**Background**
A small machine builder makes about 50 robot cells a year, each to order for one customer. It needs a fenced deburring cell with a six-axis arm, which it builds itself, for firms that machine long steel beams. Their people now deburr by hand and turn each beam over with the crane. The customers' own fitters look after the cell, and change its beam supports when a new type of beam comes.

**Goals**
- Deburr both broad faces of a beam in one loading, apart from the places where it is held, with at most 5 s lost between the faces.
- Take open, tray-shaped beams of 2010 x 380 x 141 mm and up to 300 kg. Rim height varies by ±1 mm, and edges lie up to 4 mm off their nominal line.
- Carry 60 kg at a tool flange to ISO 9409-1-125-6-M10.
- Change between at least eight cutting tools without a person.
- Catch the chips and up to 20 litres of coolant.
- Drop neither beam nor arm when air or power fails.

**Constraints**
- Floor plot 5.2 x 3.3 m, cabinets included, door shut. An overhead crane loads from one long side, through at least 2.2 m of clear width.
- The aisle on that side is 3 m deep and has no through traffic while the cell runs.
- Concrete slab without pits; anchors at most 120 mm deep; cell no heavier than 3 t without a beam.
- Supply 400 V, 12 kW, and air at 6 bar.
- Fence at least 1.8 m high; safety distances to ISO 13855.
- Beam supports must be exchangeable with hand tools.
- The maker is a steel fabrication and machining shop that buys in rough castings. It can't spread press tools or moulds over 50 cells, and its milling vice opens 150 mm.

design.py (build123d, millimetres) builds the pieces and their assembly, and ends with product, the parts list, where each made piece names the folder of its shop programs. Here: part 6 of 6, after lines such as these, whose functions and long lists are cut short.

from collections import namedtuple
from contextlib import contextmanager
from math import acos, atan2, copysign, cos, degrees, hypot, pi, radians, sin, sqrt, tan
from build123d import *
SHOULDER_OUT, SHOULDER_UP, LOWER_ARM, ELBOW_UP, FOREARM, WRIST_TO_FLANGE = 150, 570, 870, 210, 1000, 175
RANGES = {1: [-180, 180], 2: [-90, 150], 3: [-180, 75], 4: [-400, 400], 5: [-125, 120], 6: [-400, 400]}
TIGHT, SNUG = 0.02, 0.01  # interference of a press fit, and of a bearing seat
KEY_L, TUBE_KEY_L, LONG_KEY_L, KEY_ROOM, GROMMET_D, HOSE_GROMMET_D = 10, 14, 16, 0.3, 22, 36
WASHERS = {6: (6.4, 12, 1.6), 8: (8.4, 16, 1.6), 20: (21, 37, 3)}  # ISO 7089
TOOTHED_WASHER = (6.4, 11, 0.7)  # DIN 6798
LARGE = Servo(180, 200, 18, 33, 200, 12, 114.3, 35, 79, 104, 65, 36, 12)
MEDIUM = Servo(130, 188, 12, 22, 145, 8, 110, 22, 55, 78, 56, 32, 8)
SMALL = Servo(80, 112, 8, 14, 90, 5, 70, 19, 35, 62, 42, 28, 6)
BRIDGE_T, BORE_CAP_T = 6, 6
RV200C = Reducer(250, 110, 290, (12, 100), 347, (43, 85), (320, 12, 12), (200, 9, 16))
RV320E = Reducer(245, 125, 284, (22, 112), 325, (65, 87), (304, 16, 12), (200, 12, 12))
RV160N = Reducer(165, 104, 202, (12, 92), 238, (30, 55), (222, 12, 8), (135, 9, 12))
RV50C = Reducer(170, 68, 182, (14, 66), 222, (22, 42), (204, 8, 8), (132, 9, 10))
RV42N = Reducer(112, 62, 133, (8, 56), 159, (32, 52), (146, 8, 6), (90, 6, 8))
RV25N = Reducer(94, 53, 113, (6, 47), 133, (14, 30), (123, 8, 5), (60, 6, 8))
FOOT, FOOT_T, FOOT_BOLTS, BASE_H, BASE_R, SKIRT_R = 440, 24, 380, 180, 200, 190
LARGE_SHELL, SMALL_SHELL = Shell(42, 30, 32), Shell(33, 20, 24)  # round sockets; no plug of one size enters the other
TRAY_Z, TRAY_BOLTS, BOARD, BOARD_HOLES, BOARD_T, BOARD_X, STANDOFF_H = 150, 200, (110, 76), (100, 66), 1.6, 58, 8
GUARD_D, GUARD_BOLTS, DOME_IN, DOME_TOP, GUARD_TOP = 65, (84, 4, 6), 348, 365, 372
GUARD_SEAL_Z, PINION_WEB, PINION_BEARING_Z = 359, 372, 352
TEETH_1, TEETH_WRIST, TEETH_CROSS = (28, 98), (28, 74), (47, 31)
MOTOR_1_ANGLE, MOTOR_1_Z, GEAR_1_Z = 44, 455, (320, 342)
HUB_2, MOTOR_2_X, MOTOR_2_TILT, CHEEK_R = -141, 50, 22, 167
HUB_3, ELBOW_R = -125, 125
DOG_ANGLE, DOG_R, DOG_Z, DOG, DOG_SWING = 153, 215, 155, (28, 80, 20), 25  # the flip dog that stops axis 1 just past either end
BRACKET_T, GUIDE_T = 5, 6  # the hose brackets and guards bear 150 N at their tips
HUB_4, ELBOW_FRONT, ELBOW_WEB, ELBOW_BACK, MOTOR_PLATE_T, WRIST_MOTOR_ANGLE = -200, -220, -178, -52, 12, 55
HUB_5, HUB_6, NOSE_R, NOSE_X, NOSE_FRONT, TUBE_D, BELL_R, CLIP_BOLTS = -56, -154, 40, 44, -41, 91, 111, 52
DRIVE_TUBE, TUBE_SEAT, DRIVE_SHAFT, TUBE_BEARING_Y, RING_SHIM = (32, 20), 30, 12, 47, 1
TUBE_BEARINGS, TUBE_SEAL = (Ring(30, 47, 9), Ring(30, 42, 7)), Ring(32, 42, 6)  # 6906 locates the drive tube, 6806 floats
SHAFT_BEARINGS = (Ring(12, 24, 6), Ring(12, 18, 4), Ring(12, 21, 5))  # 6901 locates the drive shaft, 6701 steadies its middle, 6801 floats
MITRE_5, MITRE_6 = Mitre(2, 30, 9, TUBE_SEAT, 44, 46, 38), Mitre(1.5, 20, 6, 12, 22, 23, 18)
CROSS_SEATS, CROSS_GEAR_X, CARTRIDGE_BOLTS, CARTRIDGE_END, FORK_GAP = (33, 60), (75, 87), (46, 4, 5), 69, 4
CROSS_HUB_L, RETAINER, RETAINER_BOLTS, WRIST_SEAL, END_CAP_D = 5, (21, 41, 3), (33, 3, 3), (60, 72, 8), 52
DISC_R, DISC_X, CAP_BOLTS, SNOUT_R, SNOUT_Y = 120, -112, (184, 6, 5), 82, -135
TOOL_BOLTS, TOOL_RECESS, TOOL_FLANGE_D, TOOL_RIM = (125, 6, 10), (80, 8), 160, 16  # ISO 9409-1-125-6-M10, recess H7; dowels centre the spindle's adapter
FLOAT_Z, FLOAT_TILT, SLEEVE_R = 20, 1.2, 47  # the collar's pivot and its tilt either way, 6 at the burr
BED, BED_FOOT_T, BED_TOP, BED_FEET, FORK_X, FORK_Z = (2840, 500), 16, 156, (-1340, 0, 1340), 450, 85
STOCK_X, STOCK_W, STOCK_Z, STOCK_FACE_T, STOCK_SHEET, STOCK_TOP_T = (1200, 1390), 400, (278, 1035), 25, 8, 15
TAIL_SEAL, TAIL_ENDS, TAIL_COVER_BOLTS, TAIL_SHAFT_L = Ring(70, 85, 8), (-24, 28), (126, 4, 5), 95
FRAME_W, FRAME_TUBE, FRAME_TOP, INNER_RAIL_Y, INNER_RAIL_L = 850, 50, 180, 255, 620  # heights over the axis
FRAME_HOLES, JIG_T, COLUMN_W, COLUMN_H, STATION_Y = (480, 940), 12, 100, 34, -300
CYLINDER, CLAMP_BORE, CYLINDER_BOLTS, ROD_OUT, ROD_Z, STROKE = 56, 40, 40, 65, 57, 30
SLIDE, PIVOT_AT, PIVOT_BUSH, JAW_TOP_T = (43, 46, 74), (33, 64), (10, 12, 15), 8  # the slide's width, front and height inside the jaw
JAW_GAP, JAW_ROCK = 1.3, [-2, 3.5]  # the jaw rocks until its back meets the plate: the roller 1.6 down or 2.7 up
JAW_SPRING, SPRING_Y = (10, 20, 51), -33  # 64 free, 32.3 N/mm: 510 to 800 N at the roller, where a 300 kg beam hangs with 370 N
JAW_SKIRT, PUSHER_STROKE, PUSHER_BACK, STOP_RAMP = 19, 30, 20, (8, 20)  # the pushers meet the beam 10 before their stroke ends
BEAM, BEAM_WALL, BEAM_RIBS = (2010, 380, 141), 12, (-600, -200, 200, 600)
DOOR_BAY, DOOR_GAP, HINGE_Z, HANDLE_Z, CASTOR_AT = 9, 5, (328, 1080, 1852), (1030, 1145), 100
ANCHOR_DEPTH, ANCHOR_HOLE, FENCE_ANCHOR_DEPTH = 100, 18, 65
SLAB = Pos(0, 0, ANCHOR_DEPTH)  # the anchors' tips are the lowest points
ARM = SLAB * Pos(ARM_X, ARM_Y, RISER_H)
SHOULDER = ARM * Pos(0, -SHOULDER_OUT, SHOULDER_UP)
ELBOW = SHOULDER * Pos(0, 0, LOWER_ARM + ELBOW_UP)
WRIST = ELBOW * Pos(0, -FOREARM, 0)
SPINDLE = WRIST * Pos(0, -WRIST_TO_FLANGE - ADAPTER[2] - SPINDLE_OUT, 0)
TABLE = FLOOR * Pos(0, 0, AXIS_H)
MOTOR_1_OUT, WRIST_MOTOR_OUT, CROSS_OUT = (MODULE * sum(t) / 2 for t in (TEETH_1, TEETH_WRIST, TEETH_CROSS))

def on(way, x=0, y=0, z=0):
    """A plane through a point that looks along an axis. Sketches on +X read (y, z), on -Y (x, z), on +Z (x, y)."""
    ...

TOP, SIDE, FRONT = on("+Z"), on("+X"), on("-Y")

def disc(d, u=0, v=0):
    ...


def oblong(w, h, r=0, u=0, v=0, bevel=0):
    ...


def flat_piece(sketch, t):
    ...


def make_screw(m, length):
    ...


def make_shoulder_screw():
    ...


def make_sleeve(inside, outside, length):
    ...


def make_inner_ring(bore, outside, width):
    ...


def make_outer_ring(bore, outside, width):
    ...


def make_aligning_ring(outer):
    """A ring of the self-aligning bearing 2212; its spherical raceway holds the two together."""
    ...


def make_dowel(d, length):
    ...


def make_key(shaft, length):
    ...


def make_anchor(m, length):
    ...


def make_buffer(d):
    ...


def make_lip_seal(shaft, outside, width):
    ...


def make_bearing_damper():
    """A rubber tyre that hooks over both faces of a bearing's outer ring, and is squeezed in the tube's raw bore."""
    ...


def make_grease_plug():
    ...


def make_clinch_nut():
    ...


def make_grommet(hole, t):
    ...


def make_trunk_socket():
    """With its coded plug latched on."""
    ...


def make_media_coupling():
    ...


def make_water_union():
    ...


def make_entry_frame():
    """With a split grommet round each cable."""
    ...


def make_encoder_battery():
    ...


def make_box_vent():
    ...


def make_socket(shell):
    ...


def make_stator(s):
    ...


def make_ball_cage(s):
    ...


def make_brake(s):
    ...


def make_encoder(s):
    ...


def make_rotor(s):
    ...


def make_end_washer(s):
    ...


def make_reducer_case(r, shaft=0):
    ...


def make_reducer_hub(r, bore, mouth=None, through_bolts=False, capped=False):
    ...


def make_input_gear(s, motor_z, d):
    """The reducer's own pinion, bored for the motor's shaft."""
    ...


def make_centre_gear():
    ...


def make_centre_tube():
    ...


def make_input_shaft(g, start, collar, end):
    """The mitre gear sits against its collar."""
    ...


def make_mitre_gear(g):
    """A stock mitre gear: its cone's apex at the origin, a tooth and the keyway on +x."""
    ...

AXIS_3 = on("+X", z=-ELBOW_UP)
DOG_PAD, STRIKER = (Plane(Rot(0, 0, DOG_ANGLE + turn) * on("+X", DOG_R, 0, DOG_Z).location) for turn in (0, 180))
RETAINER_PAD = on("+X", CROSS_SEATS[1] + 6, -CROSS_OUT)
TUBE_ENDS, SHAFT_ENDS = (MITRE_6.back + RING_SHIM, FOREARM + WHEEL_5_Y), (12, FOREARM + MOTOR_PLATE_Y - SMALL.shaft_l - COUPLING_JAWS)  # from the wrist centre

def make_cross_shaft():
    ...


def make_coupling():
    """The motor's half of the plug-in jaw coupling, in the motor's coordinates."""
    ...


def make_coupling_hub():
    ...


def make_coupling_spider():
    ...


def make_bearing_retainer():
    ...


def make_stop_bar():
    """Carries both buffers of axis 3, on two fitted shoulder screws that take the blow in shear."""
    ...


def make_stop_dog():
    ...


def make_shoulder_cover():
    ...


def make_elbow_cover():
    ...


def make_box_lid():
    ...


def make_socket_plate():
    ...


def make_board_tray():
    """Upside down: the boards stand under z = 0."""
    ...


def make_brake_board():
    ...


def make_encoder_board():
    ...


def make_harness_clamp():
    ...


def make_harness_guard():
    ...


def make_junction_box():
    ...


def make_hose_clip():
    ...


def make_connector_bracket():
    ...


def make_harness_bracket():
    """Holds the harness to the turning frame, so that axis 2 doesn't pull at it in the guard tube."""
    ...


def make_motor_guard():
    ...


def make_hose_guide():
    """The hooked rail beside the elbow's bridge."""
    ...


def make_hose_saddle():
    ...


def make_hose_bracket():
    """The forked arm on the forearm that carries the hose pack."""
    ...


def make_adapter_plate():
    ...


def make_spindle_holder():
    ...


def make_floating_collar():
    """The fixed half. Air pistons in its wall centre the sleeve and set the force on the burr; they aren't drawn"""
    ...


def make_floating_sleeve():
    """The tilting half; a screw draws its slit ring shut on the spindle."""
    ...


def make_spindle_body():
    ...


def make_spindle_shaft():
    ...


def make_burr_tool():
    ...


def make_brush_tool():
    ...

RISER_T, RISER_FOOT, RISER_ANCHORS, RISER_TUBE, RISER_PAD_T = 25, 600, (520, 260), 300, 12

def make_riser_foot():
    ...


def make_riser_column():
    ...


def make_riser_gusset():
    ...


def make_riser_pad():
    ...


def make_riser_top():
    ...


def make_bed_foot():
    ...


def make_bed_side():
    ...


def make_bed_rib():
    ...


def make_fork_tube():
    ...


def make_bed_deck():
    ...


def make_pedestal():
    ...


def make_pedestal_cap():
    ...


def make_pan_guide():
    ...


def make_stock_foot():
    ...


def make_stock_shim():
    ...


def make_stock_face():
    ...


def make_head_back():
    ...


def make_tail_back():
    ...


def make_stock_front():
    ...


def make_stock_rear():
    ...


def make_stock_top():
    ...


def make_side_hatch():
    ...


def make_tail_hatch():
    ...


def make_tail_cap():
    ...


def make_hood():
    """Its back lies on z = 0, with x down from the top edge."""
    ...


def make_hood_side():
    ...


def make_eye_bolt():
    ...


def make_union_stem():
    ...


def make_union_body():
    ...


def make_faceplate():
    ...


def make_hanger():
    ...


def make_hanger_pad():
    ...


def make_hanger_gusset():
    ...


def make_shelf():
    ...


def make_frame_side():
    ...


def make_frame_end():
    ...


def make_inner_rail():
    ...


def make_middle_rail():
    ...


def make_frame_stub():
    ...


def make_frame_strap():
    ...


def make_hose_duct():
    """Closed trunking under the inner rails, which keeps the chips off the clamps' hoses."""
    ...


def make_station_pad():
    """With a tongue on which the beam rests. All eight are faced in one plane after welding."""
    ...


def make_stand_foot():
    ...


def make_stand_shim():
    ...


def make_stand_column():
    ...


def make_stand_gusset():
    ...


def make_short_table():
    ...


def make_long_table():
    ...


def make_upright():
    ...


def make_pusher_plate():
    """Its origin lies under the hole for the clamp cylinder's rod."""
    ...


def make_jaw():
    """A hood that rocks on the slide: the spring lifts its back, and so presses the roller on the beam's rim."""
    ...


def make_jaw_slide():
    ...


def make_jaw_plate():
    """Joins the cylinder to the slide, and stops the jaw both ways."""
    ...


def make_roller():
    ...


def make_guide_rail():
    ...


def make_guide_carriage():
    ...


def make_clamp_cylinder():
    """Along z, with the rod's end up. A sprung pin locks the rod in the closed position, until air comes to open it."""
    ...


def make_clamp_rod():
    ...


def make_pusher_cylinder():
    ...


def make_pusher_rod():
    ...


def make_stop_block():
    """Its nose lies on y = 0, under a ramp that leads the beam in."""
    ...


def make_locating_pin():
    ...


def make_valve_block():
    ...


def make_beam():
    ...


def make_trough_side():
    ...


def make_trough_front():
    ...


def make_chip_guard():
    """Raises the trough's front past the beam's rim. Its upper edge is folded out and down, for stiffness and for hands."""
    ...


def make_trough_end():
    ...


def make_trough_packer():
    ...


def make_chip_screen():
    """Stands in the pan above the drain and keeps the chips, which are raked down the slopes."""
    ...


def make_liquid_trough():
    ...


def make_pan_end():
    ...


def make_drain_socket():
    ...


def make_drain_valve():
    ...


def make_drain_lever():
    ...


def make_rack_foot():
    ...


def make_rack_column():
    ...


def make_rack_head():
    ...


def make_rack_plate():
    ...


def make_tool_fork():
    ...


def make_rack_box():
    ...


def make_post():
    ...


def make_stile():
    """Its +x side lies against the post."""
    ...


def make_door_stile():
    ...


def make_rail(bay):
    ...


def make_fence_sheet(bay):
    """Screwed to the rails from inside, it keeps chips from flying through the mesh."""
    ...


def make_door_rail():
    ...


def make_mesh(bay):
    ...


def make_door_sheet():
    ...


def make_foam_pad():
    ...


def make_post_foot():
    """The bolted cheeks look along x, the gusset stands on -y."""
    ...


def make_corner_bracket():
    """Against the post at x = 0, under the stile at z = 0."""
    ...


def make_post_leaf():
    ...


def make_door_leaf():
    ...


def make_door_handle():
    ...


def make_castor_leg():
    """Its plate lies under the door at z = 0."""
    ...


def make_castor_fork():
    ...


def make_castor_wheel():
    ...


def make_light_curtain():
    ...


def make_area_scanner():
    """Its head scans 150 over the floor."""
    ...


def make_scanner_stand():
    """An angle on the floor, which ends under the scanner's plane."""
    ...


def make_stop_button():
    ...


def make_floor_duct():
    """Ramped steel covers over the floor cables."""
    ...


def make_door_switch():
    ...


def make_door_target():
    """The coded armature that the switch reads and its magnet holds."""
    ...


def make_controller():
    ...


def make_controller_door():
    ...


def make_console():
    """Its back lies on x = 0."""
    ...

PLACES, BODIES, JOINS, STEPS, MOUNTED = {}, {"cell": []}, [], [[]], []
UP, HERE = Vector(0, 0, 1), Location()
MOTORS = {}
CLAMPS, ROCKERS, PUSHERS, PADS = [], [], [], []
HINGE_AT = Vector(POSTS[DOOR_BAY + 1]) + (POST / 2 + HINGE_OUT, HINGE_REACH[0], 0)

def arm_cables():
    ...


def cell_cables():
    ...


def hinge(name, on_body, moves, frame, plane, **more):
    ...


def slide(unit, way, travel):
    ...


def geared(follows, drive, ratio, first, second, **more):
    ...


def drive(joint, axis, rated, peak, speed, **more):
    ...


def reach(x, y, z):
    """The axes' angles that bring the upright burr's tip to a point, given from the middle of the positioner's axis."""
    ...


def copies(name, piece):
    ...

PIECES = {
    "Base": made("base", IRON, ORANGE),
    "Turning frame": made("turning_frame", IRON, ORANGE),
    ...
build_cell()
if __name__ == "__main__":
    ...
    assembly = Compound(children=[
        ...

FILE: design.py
        *copies("Cross shaft", make_cross_shaft()),  # Cross shaft
        *copies("Shoulder cover", make_shoulder_cover()),  # Shoulder cover
        *copies("Elbow cover", make_elbow_cover()),  # Elbow cover
        *copies("Box lid", make_box_lid()),  # Box lid
        *copies("Harness guard", make_harness_guard()),  # Harness guard
        *copies("Socket plate", make_socket_plate()),  # Socket plate
        *copies("Stop bar", make_stop_bar()),  # Stop bar
        *copies("Stop dog", make_stop_dog()),  # Stop dog
        *copies("Bearing retainer", make_bearing_retainer()),  # Bearing retainer
        *copies("Connector bracket", make_connector_bracket()),  # Connector bracket
        *copies("Harness bracket", make_harness_bracket()),  # Harness bracket
        *copies("Motor guard", make_motor_guard()),  # Motor guard
        *copies("Hose guide", make_hose_guide()),  # Hose guide
        *copies("Hose saddle", make_hose_saddle()),  # Hose saddle
        *copies("Hose bracket", make_hose_bracket()),  # Hose bracket
        *copies("Board tray", make_board_tray()),  # Board tray
        *copies("Brake board", make_brake_board()),  # Brake board
        *copies("Encoder board", make_encoder_board()),  # Encoder board
        *copies("Adapter plate", make_adapter_plate()),  # Adapter plate
        *copies("Jaw", make_jaw()),  # Jaw
        *copies("Jaw slide", make_jaw_slide()),  # Jaw slide
        *copies("Jaw plate", make_jaw_plate()),  # Jaw plate
        *copies("Stop block", make_stop_block()),  # Stop block
        *copies("Rack plate", make_rack_plate()),  # Rack plate
        *copies("Spindle holder", make_spindle_holder()),  # Spindle holder
        *copies("Riser foot", make_riser_foot()),  # Riser foot
        *copies("Riser column", make_riser_column()),  # Riser column
        *copies("Riser gusset", make_riser_gusset()),  # Riser gusset
        *copies("Riser top", make_riser_top()),  # Riser top
        *copies("Riser pad", make_riser_pad()),  # Riser pad
        *copies("Bed side", make_bed_side()),  # Bed side
        *copies("Bed rib", make_bed_rib()),  # Bed rib
        *copies("Fork tube", make_fork_tube()),  # Fork tube
        *copies("Bed deck", make_bed_deck()),  # Bed deck
        *copies("Bed foot", make_bed_foot()),  # Bed foot
        *copies("Pedestal", make_pedestal()),  # Pedestal
        *copies("Pedestal cap", make_pedestal_cap()),  # Pedestal cap
        *copies("Stock foot", make_stock_foot()),  # Stock foot
        *copies("Stock shim", make_stock_shim()),  # Stock shim
        *copies("Faceplate", make_faceplate()),  # Faceplate
        *copies("Hanger", make_hanger()),  # Hanger
        *copies("Hanger pad", make_hanger_pad()),  # Hanger pad
        *copies("Hanger gusset", make_hanger_gusset()),  # Hanger gusset
        *copies("Shelf", make_shelf()),  # Shelf
        *copies("Frame side", make_frame_side()),  # Frame side
        *copies("Frame end", make_frame_end()),  # Frame end
        *copies("Inner rail", make_inner_rail()),  # Inner rail
        *copies("Middle rail", make_middle_rail()),  # Middle rail
        *copies("Frame stub", make_frame_stub()),  # Frame stub
        *copies("Frame strap", make_frame_strap()),  # Frame strap
        *copies("Station pad", make_station_pad()),  # Station pad
        *copies("Stand foot", make_stand_foot()),  # Stand foot
        *copies("Stand shim", make_stand_shim()),  # Stand shim
        *copies("Stand column", make_stand_column()),  # Stand column
        *copies("Stand gusset", make_stand_gusset()),  # Stand gusset
        *copies("Short table", make_short_table()),  # Short table
        *copies("Long table", make_long_table()),  # Long table
        *copies("Upright", make_upright()),  # Upright
        *copies("Pusher plate", make_pusher_plate()),  # Pusher plate
        *copies("Stock face", make_stock_face()),  # Stock face
        *copies("Head back", make_head_back()),  # Head back
        *copies("Tail back", make_tail_back()),  # Tail back
        *copies("Stock front", make_stock_front()),  # Stock front
        *copies("Stock rear", make_stock_rear()),  # Stock rear
        *copies("Stock top", make_stock_top()),  # Stock top
        *copies("Hood", make_hood()),  # Hood
        *copies("Hood side", make_hood_side()),  # Hood side
        *copies("Side hatch", make_side_hatch()),  # Side hatch
        *copies("Tail hatch", make_tail_hatch()),  # Tail hatch
        *copies("Pan guide", make_pan_guide()),  # Pan guide
        *copies("Tail cap", make_tail_cap()),  # Tail cap
        *copies("Trough side", make_trough_side()),  # Trough side
        *copies("Trough front", make_trough_front()),  # Trough front
        *copies("Chip guard", make_chip_guard()),  # Chip guard
        *copies("Trough end", make_trough_end()),  # Trough end
        *copies("Trough packer", make_trough_packer()),  # Trough packer
        *copies("Liquid trough", make_liquid_trough()),  # Liquid trough
        *copies("Pan end", make_pan_end()),  # Pan end
        *copies("Chip screen", make_chip_screen()),  # Chip screen
        *copies("Drain socket", make_drain_socket()),  # Drain socket
        *copies("Rack foot", make_rack_foot()),  # Rack foot
        *copies("Rack column", make_rack_column()),  # Rack column
        *copies("Rack head", make_rack_head()),  # Rack head
        *copies("Tool fork", make_tool_fork()),  # Tool fork
        *copies("Post", make_post()),  # Post
        *copies("Stile", make_stile()),  # Stile
        *copies("Door stile", make_door_stile()),  # Door stile
        *copies("Door rail", make_door_rail()),  # Door rail
        *copies("Rail 300", make_rail(300)),  # Rail 300
        *copies("Rail 500", make_rail(500)),  # Rail 500
        *copies("Rail 600", make_rail(600)),  # Rail 600
        *copies("Rail 700", make_rail(700)),  # Rail 700
        *copies("Rail 1100", make_rail(1100)),  # Rail 1100
        *copies("Door sheet", make_door_sheet()),  # Door sheet
        *copies("Fence sheet 300", make_fence_sheet(300)),  # Fence sheet 300
        *copies("Fence sheet 500", make_fence_sheet(500)),  # Fence sheet 500
        *copies("Fence sheet 600", make_fence_sheet(600)),  # Fence sheet 600
        *copies("Fence sheet 700", make_fence_sheet(700)),  # Fence sheet 700
        *copies("Fence sheet 1100", make_fence_sheet(1100)),  # Fence sheet 1100
        *copies("Scanner stand", make_scanner_stand()),  # Scanner stand
        *copies("Mesh 300", make_mesh(300)),  # Mesh 300
        *copies("Mesh 500", make_mesh(500)),  # Mesh 500
        *copies("Mesh 600", make_mesh(600)),  # Mesh 600
        *copies("Mesh 700", make_mesh(700)),  # Mesh 700
        *copies("Mesh 1100", make_mesh(1100)),  # Mesh 1100
        *copies("Large motor stator", make_stator(LARGE)),  # Large motor stator
        *copies("Large motor rotor", make_rotor(LARGE)),  # Large motor rotor
        *copies("Large motor brake", make_brake(LARGE)),  # Large motor brake
        *copies("Large motor encoder", make_encoder(LARGE)),  # Large motor encoder
        *copies("Large motor ball cage", make_ball_cage(LARGE)),  # Large motor ball cage
        *copies("Medium motor stator", make_stator(MEDIUM)),  # Medium motor stator
        *copies("Medium motor rotor", make_rotor(MEDIUM)),  # Medium motor rotor
        *copies("Medium motor brake", make_brake(MEDIUM)),  # Medium motor brake
        *copies("Medium motor encoder", make_encoder(MEDIUM)),  # Medium motor encoder
        *copies("Medium motor ball cage", make_ball_cage(MEDIUM)),  # Medium motor ball cage
        *copies("Small motor stator", make_stator(SMALL)),  # Small motor stator
        *copies("Small motor rotor", make_rotor(SMALL)),  # Small motor rotor
        *copies("Small motor brake", make_brake(SMALL)),  # Small motor brake
        *copies("Small motor encoder", make_encoder(SMALL)),  # Small motor encoder
        *copies("Small motor ball cage", make_ball_cage(SMALL)),  # Small motor ball cage
        *copies("Large end washer", make_end_washer(LARGE)),  # Large end washer
        *copies("Small end washer", make_end_washer(SMALL)),  # Small end washer
        *copies("Reducer 200C case", make_reducer_case(RV200C)),  # Reducer 200C case
        *copies("Reducer 200C hub", make_reducer_hub(RV200C, 75, (90.1, 85))),  # Reducer 200C hub
        *copies("Reducer 320E case", make_reducer_case(RV320E)),  # Reducer 320E case
        *copies("Reducer 320E hub", make_reducer_hub(RV320E, 31, (51, 100))),  # Reducer 320E hub
        *copies("Reducer 160N case", make_reducer_case(RV160N)),  # Reducer 160N case
        *copies("Reducer 160N hub", make_reducer_hub(RV160N, 21, (38, 60), capped=True)),  # Reducer 160N hub
        *copies("Reducer 50C case", make_reducer_case(RV50C, 55)),  # Reducer 50C case
        *copies("Reducer 50C hub", make_reducer_hub(RV50C, 55.1)),  # Reducer 50C hub
        *copies("Reducer 42N case", make_reducer_case(RV42N, MITRE_5.bore)),  # Reducer 42N case
        *copies("Reducer 42N hub", make_reducer_hub(RV42N, MITRE_5.bore + 0.1, None, True)),  # Reducer 42N hub
        *copies("Reducer 25N case", make_reducer_case(RV25N)),  # Reducer 25N case
        *copies("Reducer 25N hub", make_reducer_hub(RV25N, 12.1, (20, 48), capped=True)),  # Reducer 25N hub
        *copies("Reducer 200C centre gear", make_centre_gear()),  # Reducer 200C centre gear
        *copies("Reducer 320E input gear", make_input_gear(LARGE, MOTOR_2_X - HUB_2, 30)),  # Reducer 320E input gear
        *copies("Reducer 160N input gear", make_input_gear(MEDIUM, -HUB_3, 20)),  # Reducer 160N input gear
        *copies("Reducer 50C centre tube", make_centre_tube()),  # Reducer 50C centre tube
        *copies("Reducer 42N input shaft", make_input_shaft(MITRE_5, TUBE_ENDS[0], 9, RV42N.length + BRIDGE_T - HUB_5)),  # Reducer 42N input shaft
        *copies("Reducer 25N input shaft", make_input_shaft(MITRE_6, SHAFT_ENDS[0], 5, -HUB_6 - CROSS_OUT - BORE_CAP_T - 2)),  # Reducer 25N input shaft
        *copies("Mitre gear 30", make_mitre_gear(MITRE_5)),  # Mitre gear 30
        *copies("Mitre gear 20", make_mitre_gear(MITRE_6)),  # Mitre gear 20
        *copies("Coupling", make_coupling()),  # Coupling
        *copies("Coupling hub", make_coupling_hub()),  # Coupling hub
        *copies("Coupling spider", make_coupling_spider()),  # Coupling spider
        *copies("Key", make_key(DRIVE_SHAFT, KEY_L)),  # Key
        *copies("Long key", make_key(DRIVE_SHAFT, LONG_KEY_L)),  # Long key
        *copies("Tube key", make_key(TUBE_SEAT, TUBE_KEY_L)),  # Tube key
        *copies("Bearing 6906 inner", make_inner_ring(*TUBE_BEARINGS[0])),  # Bearing 6906 inner
        *copies("Bearing 6906 outer", make_outer_ring(*TUBE_BEARINGS[0])),  # Bearing 6906 outer
        *copies("Bearing 6806 inner", make_inner_ring(*TUBE_BEARINGS[1])),  # Bearing 6806 inner
        *copies("Bearing 6806 outer", make_outer_ring(*TUBE_BEARINGS[1])),  # Bearing 6806 outer
        *copies("Bearing 6701 inner", make_inner_ring(*SHAFT_BEARINGS[1])),  # Bearing 6701 inner
        *copies("Bearing 6701 outer", make_outer_ring(*SHAFT_BEARINGS[1])),  # Bearing 6701 outer
        *copies("Bearing 6801 inner", make_inner_ring(*SHAFT_BEARINGS[2])),  # Bearing 6801 inner
        *copies("Bearing 6801 outer", make_outer_ring(*SHAFT_BEARINGS[2])),  # Bearing 6801 outer
        *copies("Bearing 6901 inner", make_inner_ring(*SHAFT_BEARINGS[0])),  # Bearing 6901 inner
        *copies("Bearing 6901 outer", make_outer_ring(*SHAFT_BEARINGS[0])),  # Bearing 6901 outer
        *copies("Bearing 6812 inner", make_inner_ring(60, 78, 10)),  # Bearing 6812 inner
        *copies("Bearing 6812 outer", make_outer_ring(60, 78, 10)),  # Bearing 6812 outer
        *copies("Bearing 2212 inner", make_aligning_ring(False)),  # Bearing 2212 inner
        *copies("Bearing 2212 outer", make_aligning_ring(True)),  # Bearing 2212 outer
        *copies("Bearing 6816 inner", make_inner_ring(80, 100, 10)),  # Bearing 6816 inner
        *copies("Bearing 6816 outer", make_outer_ring(80, 100, 10)),  # Bearing 6816 outer
        *copies("Bearing 6910 inner", make_inner_ring(50, 72, 12)),  # Bearing 6910 inner
        *copies("Bearing 6910 outer", make_outer_ring(50, 72, 12)),  # Bearing 6910 outer
        *copies("Bearing 6201 inner", make_inner_ring(12, 32, 10)),  # Bearing 6201 inner
        *copies("Bearing 6201 outer", make_outer_ring(12, 32, 10)),  # Bearing 6201 outer
        *copies("Bearing damper", make_bearing_damper()),  # Bearing damper
        *copies("Mitre spacer", make_sleeve(DRIVE_SHAFT + 0.1, 15, CROSS_SEATS[0] - MITRE_6.back)),  # Mitre spacer
        *copies("Gear spacer", make_sleeve(DRIVE_SHAFT + 0.1, 15, CROSS_GEAR_X[0] - CROSS_HUB_L - RETAINER_PAD.origin.X)),  # Gear spacer

        *copies("Pinion spacer", make_sleeve(50.1, 56, PINION_BEARING_Z - GEAR_1_Z[1] - 1)),  # Pinion spacer
        *copies("Wheel shim", make_sleeve(TUBE_SEAT + 0.1, 33, RING_SHIM)),  # Wheel shim
        *copies("Shaft shim", make_sleeve(DRIVE_SHAFT + 0.1, 14.5, RING_SHIM)),  # Shaft shim
        *copies("Guard tube seal", make_lip_seal(GUARD_D, 80, 8)),  # Guard tube seal
        *copies("Wrist seal", make_lip_seal(*WRIST_SEAL)),  # Wrist seal
        *copies("Tail seal", make_lip_seal(*TAIL_SEAL)),  # Tail seal
        *copies("Tube seal", make_lip_seal(*TUBE_SEAL)),  # Tube seal
        *copies("End cap", flat_piece(disc(END_CAP_D + 0.2), 7)),  # End cap
        *copies("Hose grommet", make_grommet(HOSE_GROMMET_D, BRACKET_T)),  # Hose grommet
        *copies("Cap grommet", make_grommet(GROMMET_D, 3)),  # Cap grommet
        *copies("Washer M6", make_sleeve(*WASHERS[6])),  # Washer M6
        *copies("Washer M8", make_sleeve(*WASHERS[8])),  # Washer M8
        *copies("Washer M20", make_sleeve(*WASHERS[20])),  # Washer M20
        *copies("Grease plug", make_grease_plug()),  # Grease plug
        *copies("Clinch nut", make_clinch_nut()),  # Clinch nut
        *copies("Shoulder buffer", make_buffer(40)),  # Shoulder buffer
        *copies("Elbow buffer", make_buffer(30)),  # Elbow buffer
        *copies("Socket", make_socket(LARGE_SHELL)),  # Socket
        *copies("Signal socket", make_socket(SMALL_SHELL)),  # Signal socket
        *copies("Trunk socket", make_trunk_socket()),  # Trunk socket
        *copies("Signal trunk socket", make_trunk_socket()),  # Signal trunk socket
        *copies("Media coupling", make_media_coupling()),  # Media coupling
        *copies("Entry frame", make_entry_frame()),  # Entry frame
        *copies("Water union", make_water_union()),  # Water union
        *copies("Encoder battery", make_encoder_battery()),  # Encoder battery
        *copies("Box vent", make_box_vent()),  # Box vent
        *copies("Standoff", make_sleeve(3, 4.2, STANDOFF_H)),  # Standoff
        *copies("Harness clamp", make_harness_clamp()),  # Harness clamp
        *copies("Junction box", make_junction_box()),  # Junction box
        *copies("Hose clip", make_hose_clip()),  # Hose clip
        *copies("Shoulder screw", make_shoulder_screw()),  # Shoulder screw
        *copies("Flange dowel", make_dowel(10, 20)),  # Flange dowel
        *copies("Plate dowel", make_dowel(6, 20)),  # Plate dowel
        *copies("Stock dowel", make_dowel(12, 40)),  # Stock dowel
        *copies("Short pilot pin", make_dowel(12, 32)),  # Short pilot pin
        *copies("Long pilot pin", make_dowel(12, 50)),  # Long pilot pin
        *copies("Roller pin", make_dowel(12, 70)),  # Roller pin
        *copies("Pivot pin", make_dowel(10, 70)),  # Pivot pin
        *copies("Locating pin", make_locating_pin()),  # Locating pin
        *copies("Floating collar", make_floating_collar()),  # Floating collar
        *copies("Floating sleeve", make_floating_sleeve()),  # Floating sleeve
        *copies("Spindle body", make_spindle_body()),  # Spindle body
        *copies("Spindle shaft", make_spindle_shaft()),  # Spindle shaft
        *copies("Burr tool", make_burr_tool()),  # Burr tool
        *copies("Brush tool", make_brush_tool()),  # Brush tool
        *copies("Riser anchor", make_anchor(16, ANCHOR_DEPTH + RISER_T)),  # Riser anchor
        *copies("Floor anchor", make_anchor(16, ANCHOR_DEPTH + BED_FOOT_T)),  # Floor anchor
        *copies("Fence anchor", make_anchor(10, FENCE_ANCHOR_DEPTH + 4)),  # Fence anchor
        *copies("Eye bolt", make_eye_bolt()),  # Eye bolt
        *copies("Air union stem", make_union_stem()),  # Air union stem
        *copies("Air union body", make_union_body()),  # Air union body
        *copies("Roller", make_roller()),  # Roller
        *copies("Jaw spring", make_sleeve(*JAW_SPRING)),  # Jaw spring
        *copies("Pivot bush", make_sleeve(PIVOT_BUSH[0] + 0.05, PIVOT_BUSH[1] + 2 * TIGHT, PIVOT_BUSH[2])),  # Pivot bush
        *copies("Guide rail", make_guide_rail()),  # Guide rail
        *copies("Guide carriage", make_guide_carriage()),  # Guide carriage
        *copies("Clamp cylinder", make_clamp_cylinder()),  # Clamp cylinder
        *copies("Clamp rod", make_clamp_rod()),  # Clamp rod
        *copies("Pusher cylinder", make_pusher_cylinder()),  # Pusher cylinder
        *copies("Pusher rod", make_pusher_rod()),  # Pusher rod
        *copies("Valve block", make_valve_block()),  # Valve block
        *copies("Hose duct", make_hose_duct()),  # Hose duct
        *copies("Beam", make_beam()),  # Beam
        *copies("Drain valve", make_drain_valve()),  # Drain valve
        *copies("Drain lever", make_drain_lever()),  # Drain lever
        *copies("Rack box", make_rack_box()),  # Rack box
        *copies("Foam pad", make_foam_pad()),  # Foam pad
        *copies("Toothed washer", make_sleeve(*TOOTHED_WASHER)),  # Toothed washer
        *copies("Earth lug", flat_piece(oblong(24, 12, 2) - disc(6.4), 4)),  # Earth lug
        *copies("Post foot", make_post_foot()),  # Post foot
        *copies("Corner bracket", make_corner_bracket()),  # Corner bracket
        *copies("Hinge post leaf", make_post_leaf()),  # Hinge post leaf
        *copies("Hinge door leaf", make_door_leaf()),  # Hinge door leaf
        *copies("Door handle", make_door_handle()),  # Door handle
        *copies("Castor leg", make_castor_leg()),  # Castor leg
        *copies("Castor fork", make_castor_fork()),  # Castor fork
        *copies("Castor wheel", make_castor_wheel()),  # Castor wheel
        *copies("Light curtain", make_light_curtain()),  # Light curtain
        *copies("Area scanner", make_area_scanner()),  # Area scanner
        *copies("Stop button", make_stop_button()),  # Stop button
        *copies("Floor duct", make_floor_duct()),  # Floor duct
        *copies("Door switch", make_door_switch()),  # Door switch
        *copies("Door target", make_door_target()),  # Door target
        *copies("Controller", make_controller()),  # Controller
        *copies("Controller door", make_controller_door()),  # Controller door
        *copies("Console", make_console()),  # Console
        *copies("Screw M3x8", make_screw(3, 8)),  # Screw M3x8
        *copies("Screw M4x8", make_screw(4, 8)),  # Screw M4x8
        *copies("Screw M4x12", make_screw(4, 12)),  # Screw M4x12
        *copies("Screw M4x16", make_screw(4, 16)),  # Screw M4x16
        *copies("Screw M4x20", make_screw(4, 20)),  # Screw M4x20
        *copies("Screw M4x30", make_screw(4, 30)),  # Screw M4x30
        *copies("Screw M5x12", make_screw(5, 12)),  # Screw M5x12
        *copies("Screw M5x16", make_screw(5, 16)),  # Screw M5x16
        *copies("Screw M5x20", make_screw(5, 20)),  # Screw M5x20
        *copies("Screw M5x25", make_screw(5, 25)),  # Screw M5x25
        *copies("Screw M5x35", make_screw(5, 35)),  # Screw M5x35
        *copies("Screw M6x8", make_screw(6, 8)),  # Screw M6x8
        *copies("Screw M6x12", make_screw(6, 12)),  # Screw M6x12
        *copies("Screw M6x16", make_screw(6, 16)),  # Screw M6x16
        *copies("Screw M6x20", make_screw(6, 20)),  # Screw M6x20
        *copies("Screw M6x25", make_screw(6, 25)),  # Screw M6x25
        *copies("Screw M6x30", make_screw(6, 30)),  # Screw M6x30
        *copies("Screw M6x40", make_screw(6, 40)),  # Screw M6x40
        *copies("Screw M6x45", make_screw(6, 45)),  # Screw M6x45
        *copies("Screw M6x50", make_screw(6, 50)),  # Screw M6x50
        *copies("Screw M6x55", make_screw(6, 55)),  # Screw M6x55
        *copies("Screw M8x16", make_screw(8, 16)),  # Screw M8x16
        *copies("Screw M8x20", make_screw(8, 20)),  # Screw M8x20
        *copies("Screw M8x25", make_screw(8, 25)),  # Screw M8x25
        *copies("Screw M8x30", make_screw(8, 30)),  # Screw M8x30
        *copies("Screw M8x35", make_screw(8, 35)),  # Screw M8x35
        *copies("Screw M8x40", make_screw(8, 40)),  # Screw M8x40
        *copies("Screw M8x65", make_screw(8, 65)),  # Screw M8x65
        *copies("Screw M8x80", make_screw(8, 80)),  # Screw M8x80
        *copies("Screw M10x20", make_screw(10, 20)),  # Screw M10x20
        *copies("Screw M10x25", make_screw(10, 25)),  # Screw M10x25
        *copies("Screw M10x30", make_screw(10, 30)),  # Screw M10x30
        *copies("Screw M10x40", make_screw(10, 40)),  # Screw M10x40
        *copies("Screw M12x30", make_screw(12, 30)),  # Screw M12x30
        *copies("Screw M12x35", make_screw(12, 35)),  # Screw M12x35
        *copies("Screw M12x40", make_screw(12, 40)),  # Screw M12x40
        *copies("Screw M12x45", make_screw(12, 45)),  # Screw M12x45
        *copies("Screw M12x60", make_screw(12, 60)),  # Screw M12x60
        *copies("Screw M16x45", make_screw(16, 45)),  # Screw M16x45
        *copies("Screw M16x55", make_screw(16, 55)),  # Screw M16x55
        *copies("Screw M20x60", make_screw(20, 60)),  # Screw M20x60
    ])
    rim, edge, window = FRAME_TOP + JIG_T + BEAM[2] + 2, BEAM[1] / 2 - BEAM_WALL, -FRAME_TOP - JIG_T - 10
    inlet, outlet = (list((PLACES["Drain valve"][0] * Pos(0, 0, z)).position) for z in (-10, 76))
    product = {
        "name": "Robotic deburring cell with a six-axis arm",
        "yearly": 50,
        "pieces": PIECES | {name: {"bought": "ISO4762 " + name.split()[1]} for name in PLACES if name.startswith("Screw")},
        "bodies": BODIES,
        # Welds are MAG fillets; glue is retaining compound, or the foam pads' own adhesive.
        # The arm's screws are 12.9, set with thread locker, which also seals the through holes
        # and plugs of the gear rooms; their flanges and the terminal box's covers have liquid gasket. Seams and these films aren't drawn
        "joins": JOINS,
        # The arm's ranges are its own. In the cell the controller's safe zones keep it off fence, fixture and beam.
        "joints": [
            hinge("axis 1", "cell", "frame", ARM, TOP.offset(BASE_H), range=RANGES[1]),
            hinge("axis 2", "frame", "lower arm", SHOULDER, SIDE.offset(-70), range=RANGES[2]),
            hinge("axis 3", "lower arm", "elbow", ELBOW, AXIS_3.offset(-70), range=RANGES[3]),
            hinge("axis 4", "elbow", "forearm", ELBOW, on("+Y", y=HUB_4 - 30), range=RANGES[4]),
            hinge("axis 5", "forearm", "wrist", WRIST, SIDE, range=RANGES[5]),
            hinge("axis 6", "wrist", "flange", WRIST, on("-Y", y=SNOUT_Y), range=RANGES[6]),
            hinge("float", "flange", "float", SPINDLE, TOP.offset(FLOAT_Z), type="ball", holds_by="load",
                  range={way: [-FLOAT_TILT, FLOAT_TILT] for way in ("tilt", "lean", "turn")}),
            hinge("spindle", "float", "spindle", SPINDLE, TOP),
            hinge("stop dog", "cell", "stop dog", ARM, DOG_PAD.offset(DOG[2] / 2), range=[0, 2 * DOG_SWING]),
            hinge("positioner", "cell", "fixture", TABLE, SIDE.offset(-STOCK_X[0]), range=[0, 180]),
            hinge("centre gear", "frame", "centre gear", ARM, TOP.offset(GEAR_1_Z[0])),
            hinge("centre tube", "elbow", "centre tube", ELBOW, on("+Y", y=HUB_4)),
            hinge("input 5", "forearm", "input 5", WRIST, on("-X", HUB_5)),
            hinge("drive tube", "forearm", "drive tube", WRIST, on("+Y", y=TUBE_BEARING_Y)),
            hinge("input 6", "wrist", "input 6", WRIST, on("-Y", y=SNOUT_Y)),
            hinge("second shaft", "wrist", "second shaft", WRIST, on("+X", CROSS_SEATS[1], -CROSS_OUT)),
            hinge("cross shaft", "wrist", "cross shaft", WRIST, on("+X", CROSS_SEATS[1])),
            *[hinge(f"rotor {axis}", motor["body"], f"rotor {axis}", HERE, motor["plane"]) for axis, motor in MOTORS.items()],
            *[slide(clamp, 1, STROKE) for clamp in CLAMPS],
            *[hinge(r["body"], r["on"], r["body"], HERE, r["plane"], range=JAW_ROCK, after={r["on"]: STROKE}, holds_by="load") for r in ROCKERS],
            *[slide(pusher, -1, PUSHER_BACK) for pusher in PUSHERS],
            hinge("door", "cell", "door", SLAB * Pos(HINGE_AT), on("-Z", z=HINGE_Z[1]), range=[0, 169], holds_by="hand"),  # shut, the switch's magnet holds it
            hinge("swivel", "door", "swivel", PLACES["Castor fork"][0], TOP.offset(-90)),
            hinge("castor", "swivel", "castor", PLACES["Castor wheel"][0], SIDE),
            hinge("drain lever", "cell", "drain lever", PLACES["Drain valve"][0], on("-Y", 0, -20, 38), range=[0, 90], holds_by=["Drain valve-1", "Drain lever-1"])],
        "stops": [{"joint": "door", "at": 0, "between": ["Door target-1", "Door switch-1"]},
                  *[{"joint": "stop dog", "at": angle, "between": ["Stop dog-1", "Base-1"]} for angle in (0, 2 * DOG_SWING)],
                  *[{"joint": r["body"], "at": angle, "between": [r["jaw"], r["plate"]]} for r in ROCKERS for angle in JAW_ROCK]],
        "followers": [{"joint": "stop dog", "between": ["Stop dog-1", "Turning frame-1"], "pushed": True}],
        "springs": [r["spring"] for r in ROCKERS],
        # The wrist's trains pass through the axes before them, so the controller also turns motor 5 by -74/28 of axis 4,
        # and motor 6 by axis 4 less axis 5. The couples give each train's own ratio
        "couples": [
            geared("centre gear", "axis 1", -34.86, "Reducer 200C centre gear-1", "Reducer 200C hub-1", unit=True),
            geared("rotor 1", "centre gear", -TEETH_1[1] / TEETH_1[0], "Axis 1 pinion-1", "Reducer 200C centre gear-1"),
            geared("rotor 2", "axis 2", 141, "Reducer 320E input gear-1", "Reducer 320E hub-1", unit=True),
            geared("rotor 3", "axis 3", -125.21, "Reducer 160N input gear-2", "Reducer 160N hub-2", unit=True),
            geared("centre tube", "axis 4", 1 - 32.54, "Reducer 50C centre tube-1", "Reducer 50C case-1", unit=True),
            geared("rotor 4", "centre tube", -TEETH_WRIST[1] / TEETH_WRIST[0], "Axis 4 pinion-1", "Axis 4 wheel-1"),
            geared("input 5", "axis 5", 40, "Reducer 42N input shaft-1", "Reducer 42N case-1", unit=True),
            geared("drive tube", "input 5", -1, "Mitre gear 30-1", "Mitre gear 30-2"),
            geared("rotor 5", "drive tube", -TEETH_WRIST[1] / TEETH_WRIST[0], "Axis 5 pinion-1", "Axis 5 wheel-1"),
            geared("input 6", "axis 6", 81, "Reducer 25N input shaft-1", "Reducer 25N hub-1", unit=True),
            geared("second shaft", "input 6", -1, "Mitre gear 20-2", "Mitre gear 20-4"),
            geared("cross shaft", "second shaft", -TEETH_CROSS[1] / TEETH_CROSS[0], "Cross wheel-1", "Cross pinion-1"),
            geared("rotor 6", "cross shaft", -1, "Mitre gear 20-1", "Mitre gear 20-3"),
            geared("rotor 7", "positioner", -125.21, "Reducer 160N input gear-1", "Reducer 160N hub-1", unit=True)],
        "drives": [
            drive("axis 1", 1, 1900, 4900, 175), drive("axis 2", 2, 3100, 7800, 175), drive("axis 3", 3, 1300, 3900, 175),
            drive("axis 4", 4, 210, 630, 250), drive("axis 5", 5, 220, 660, 250, **{"with": "axis 4"}),
            drive("axis 6", 6, 130, 390, 360, **{"with": "axis 4"}),  # it turns with axis 5 too
            drive("positioner", 7, 1300, 3900, 60),
            {"joint": "spindle", "by": ["Spindle body-1", "Spindle shaft-1"], "rated": 0.87, "peak": 1.7, "speed": 144000},
            *[{"joint": u["body"], "by": u["unit"], "rated": newtons, "peak": newtons, "speed": 100} for units, newtons in ((CLAMPS, 750), (PUSHERS, 1870)) for u in units]],
        "tools": [{"on": "Tool flange-1", "at": list((WRIST * Pos(0, -WRIST_TO_FLANGE, 0)).position), "payload_kg": 60}],
        # Rails, all from the controller or the console, which take 400 V three-phase, 25 A:
        #   drive outputs 400 V: axes 1 and 2 20 A (51 A peak, 4 mm2), axis 3 and positioner 9 A (26 A, 1.5 mm2), axes 4 to 6 3.2 A (10 A, 1 mm2).
        #   At 1.4 Nm/A, axis 2 gives 20 x 1.4 x 141 x 0.8 = 3160 Nm, and its motor's back-EMF is 348 V at 175 degrees a second
        #   arm's brakes 24 V 5 A, through two safety-relay contacts in series and the brake board's six watched switches; two cores in each motor lead
        #   positioner's brake 24 V 1 A, from its own drive's two-channel safe brake output, in its motor lead
        #   brake release 24 V 2 A, from the console's own fused and battery-backed supply, which no stop cuts: through its key and a button for each brake
        #   to the brake board's release plug (seven cores of the power trunk), and by a diode to the positioner's brake
        #   encoders 5 V 1 A; one 3.6 V battery backs the arm's six by way of the encoder board, and one on the headstock the positioner's
        #   spindle 380 V 6 A from the console's inverter, with thermistor and drawbar sensors; valves, reed switches, rack sensor and guards 24 V 3 A
        #   air 6 bar: through the rotary union to the fixture's valves, to the rack, and from the console's valves to tool release, taper blast,
        #   sealing air and, by a regulator, the floating collar; cooling water 2 l/min to the spindle and back in 8 x 6 hoses, which take 0.8 of the cooler's 3 bar
        # Motors 1 and 2 have a power lead and an encoder lead each from the base's two trunk connectors. Motors 3 to 6 have theirs from the junction box,
        # which the power and signal trunks feed. The spindle's lead and air lines run unbroken from the base's round socket and four-way coupling;
        # the water joins them outside the terminal box, whose leads all leave through the sealed entry frame.
        # Cables in the floor ducts join the controller to these, to the headstock's two sockets, and to union, rack and guards;
        # the left curtain, the door switch and the two inner scanners go to the console.
        # Scanners, light curtain, door switch and three stop buttons open the safety relay: drives and inverter brake to rest, then it cuts them and the brakes' 24 V.
        # ISO 13855, 0.8 s to rest: the front scanner's field begins 1600 x 0.8 + 1200 - 0.4 x 150 = 2420 before the turning fixture, and runs up to the bed.
        # The inner scanners watch the floor from opposite sides, each behind what hides it from the other. The cell starts again only from the console's
        # reset button, with all three fields clear. A fitter padlocks the main switch.
        # The positioner turns only with air pressure on and all ten cylinders reporting closed.
        # To free someone, the console's key locks the drives out and feeds one brake at a time while its button is held, from outside the fence.
        # The fence's sheets hide the cell from there, so a second person watches from the open side.
        # Arm, positioner and fence each have an earth lead, and each motor lead and the spindle's lead an earth core.
        "cables": arm_cables() + cell_cables(),
        "order": STEPS[0],
        "show": [
            {"move": reach(-560, edge, rim + 120) | {"spindle": 720}, "seconds": 1.2},
            *[{"move": reach(x, y, rim) | {"spindle": 1440 + 720 * k}, "seconds": 0.5}
              for k, (x, y) in enumerate(((-560, edge), (-380, edge), (-200, edge), (-200, 0), (-200, -edge)))],
            {"move": {"axis 1": 25, "axis 2": -5, "axis 3": 0, "axis 4": 90, "axis 5": 45, "axis 6": -90}, "seconds": 1.2},
            {"move": {"positioner": 180}, "seconds": 1.8},
            {"move": reach(320, 0, 160) | {"spindle": 5760}, "seconds": 1.2},
            *[{"move": reach(x, y, z) | {"spindle": 6480 + 720 * k}, "seconds": 0.4}  # then along the edge of a window in the beam's back
              for k, (x, y, z) in enumerate(((320, 0, -30), (320, 0, window + 50), (320, 0, window), (280, 32, window), (356, 32, window)))]],
        "carries": [{"on": PADS, "newtons": 3000}],  # the heaviest beam, 300 kg
        "stands": False,
        "mounted": MOUNTED,
        "spec": {"grams": 2560000, "volts": 400, "watts": 12000, "mates": [["Tool flange-1", f"PCD {TOOL_BOLTS[0]}"]],
                 "flows": [{"of": "water", "bar": 0.01, "in": inlet, "out": outlet, "open": {"drain lever": 0}, "shut": {"drain lever": 90}, "bore": 12}]},
    }
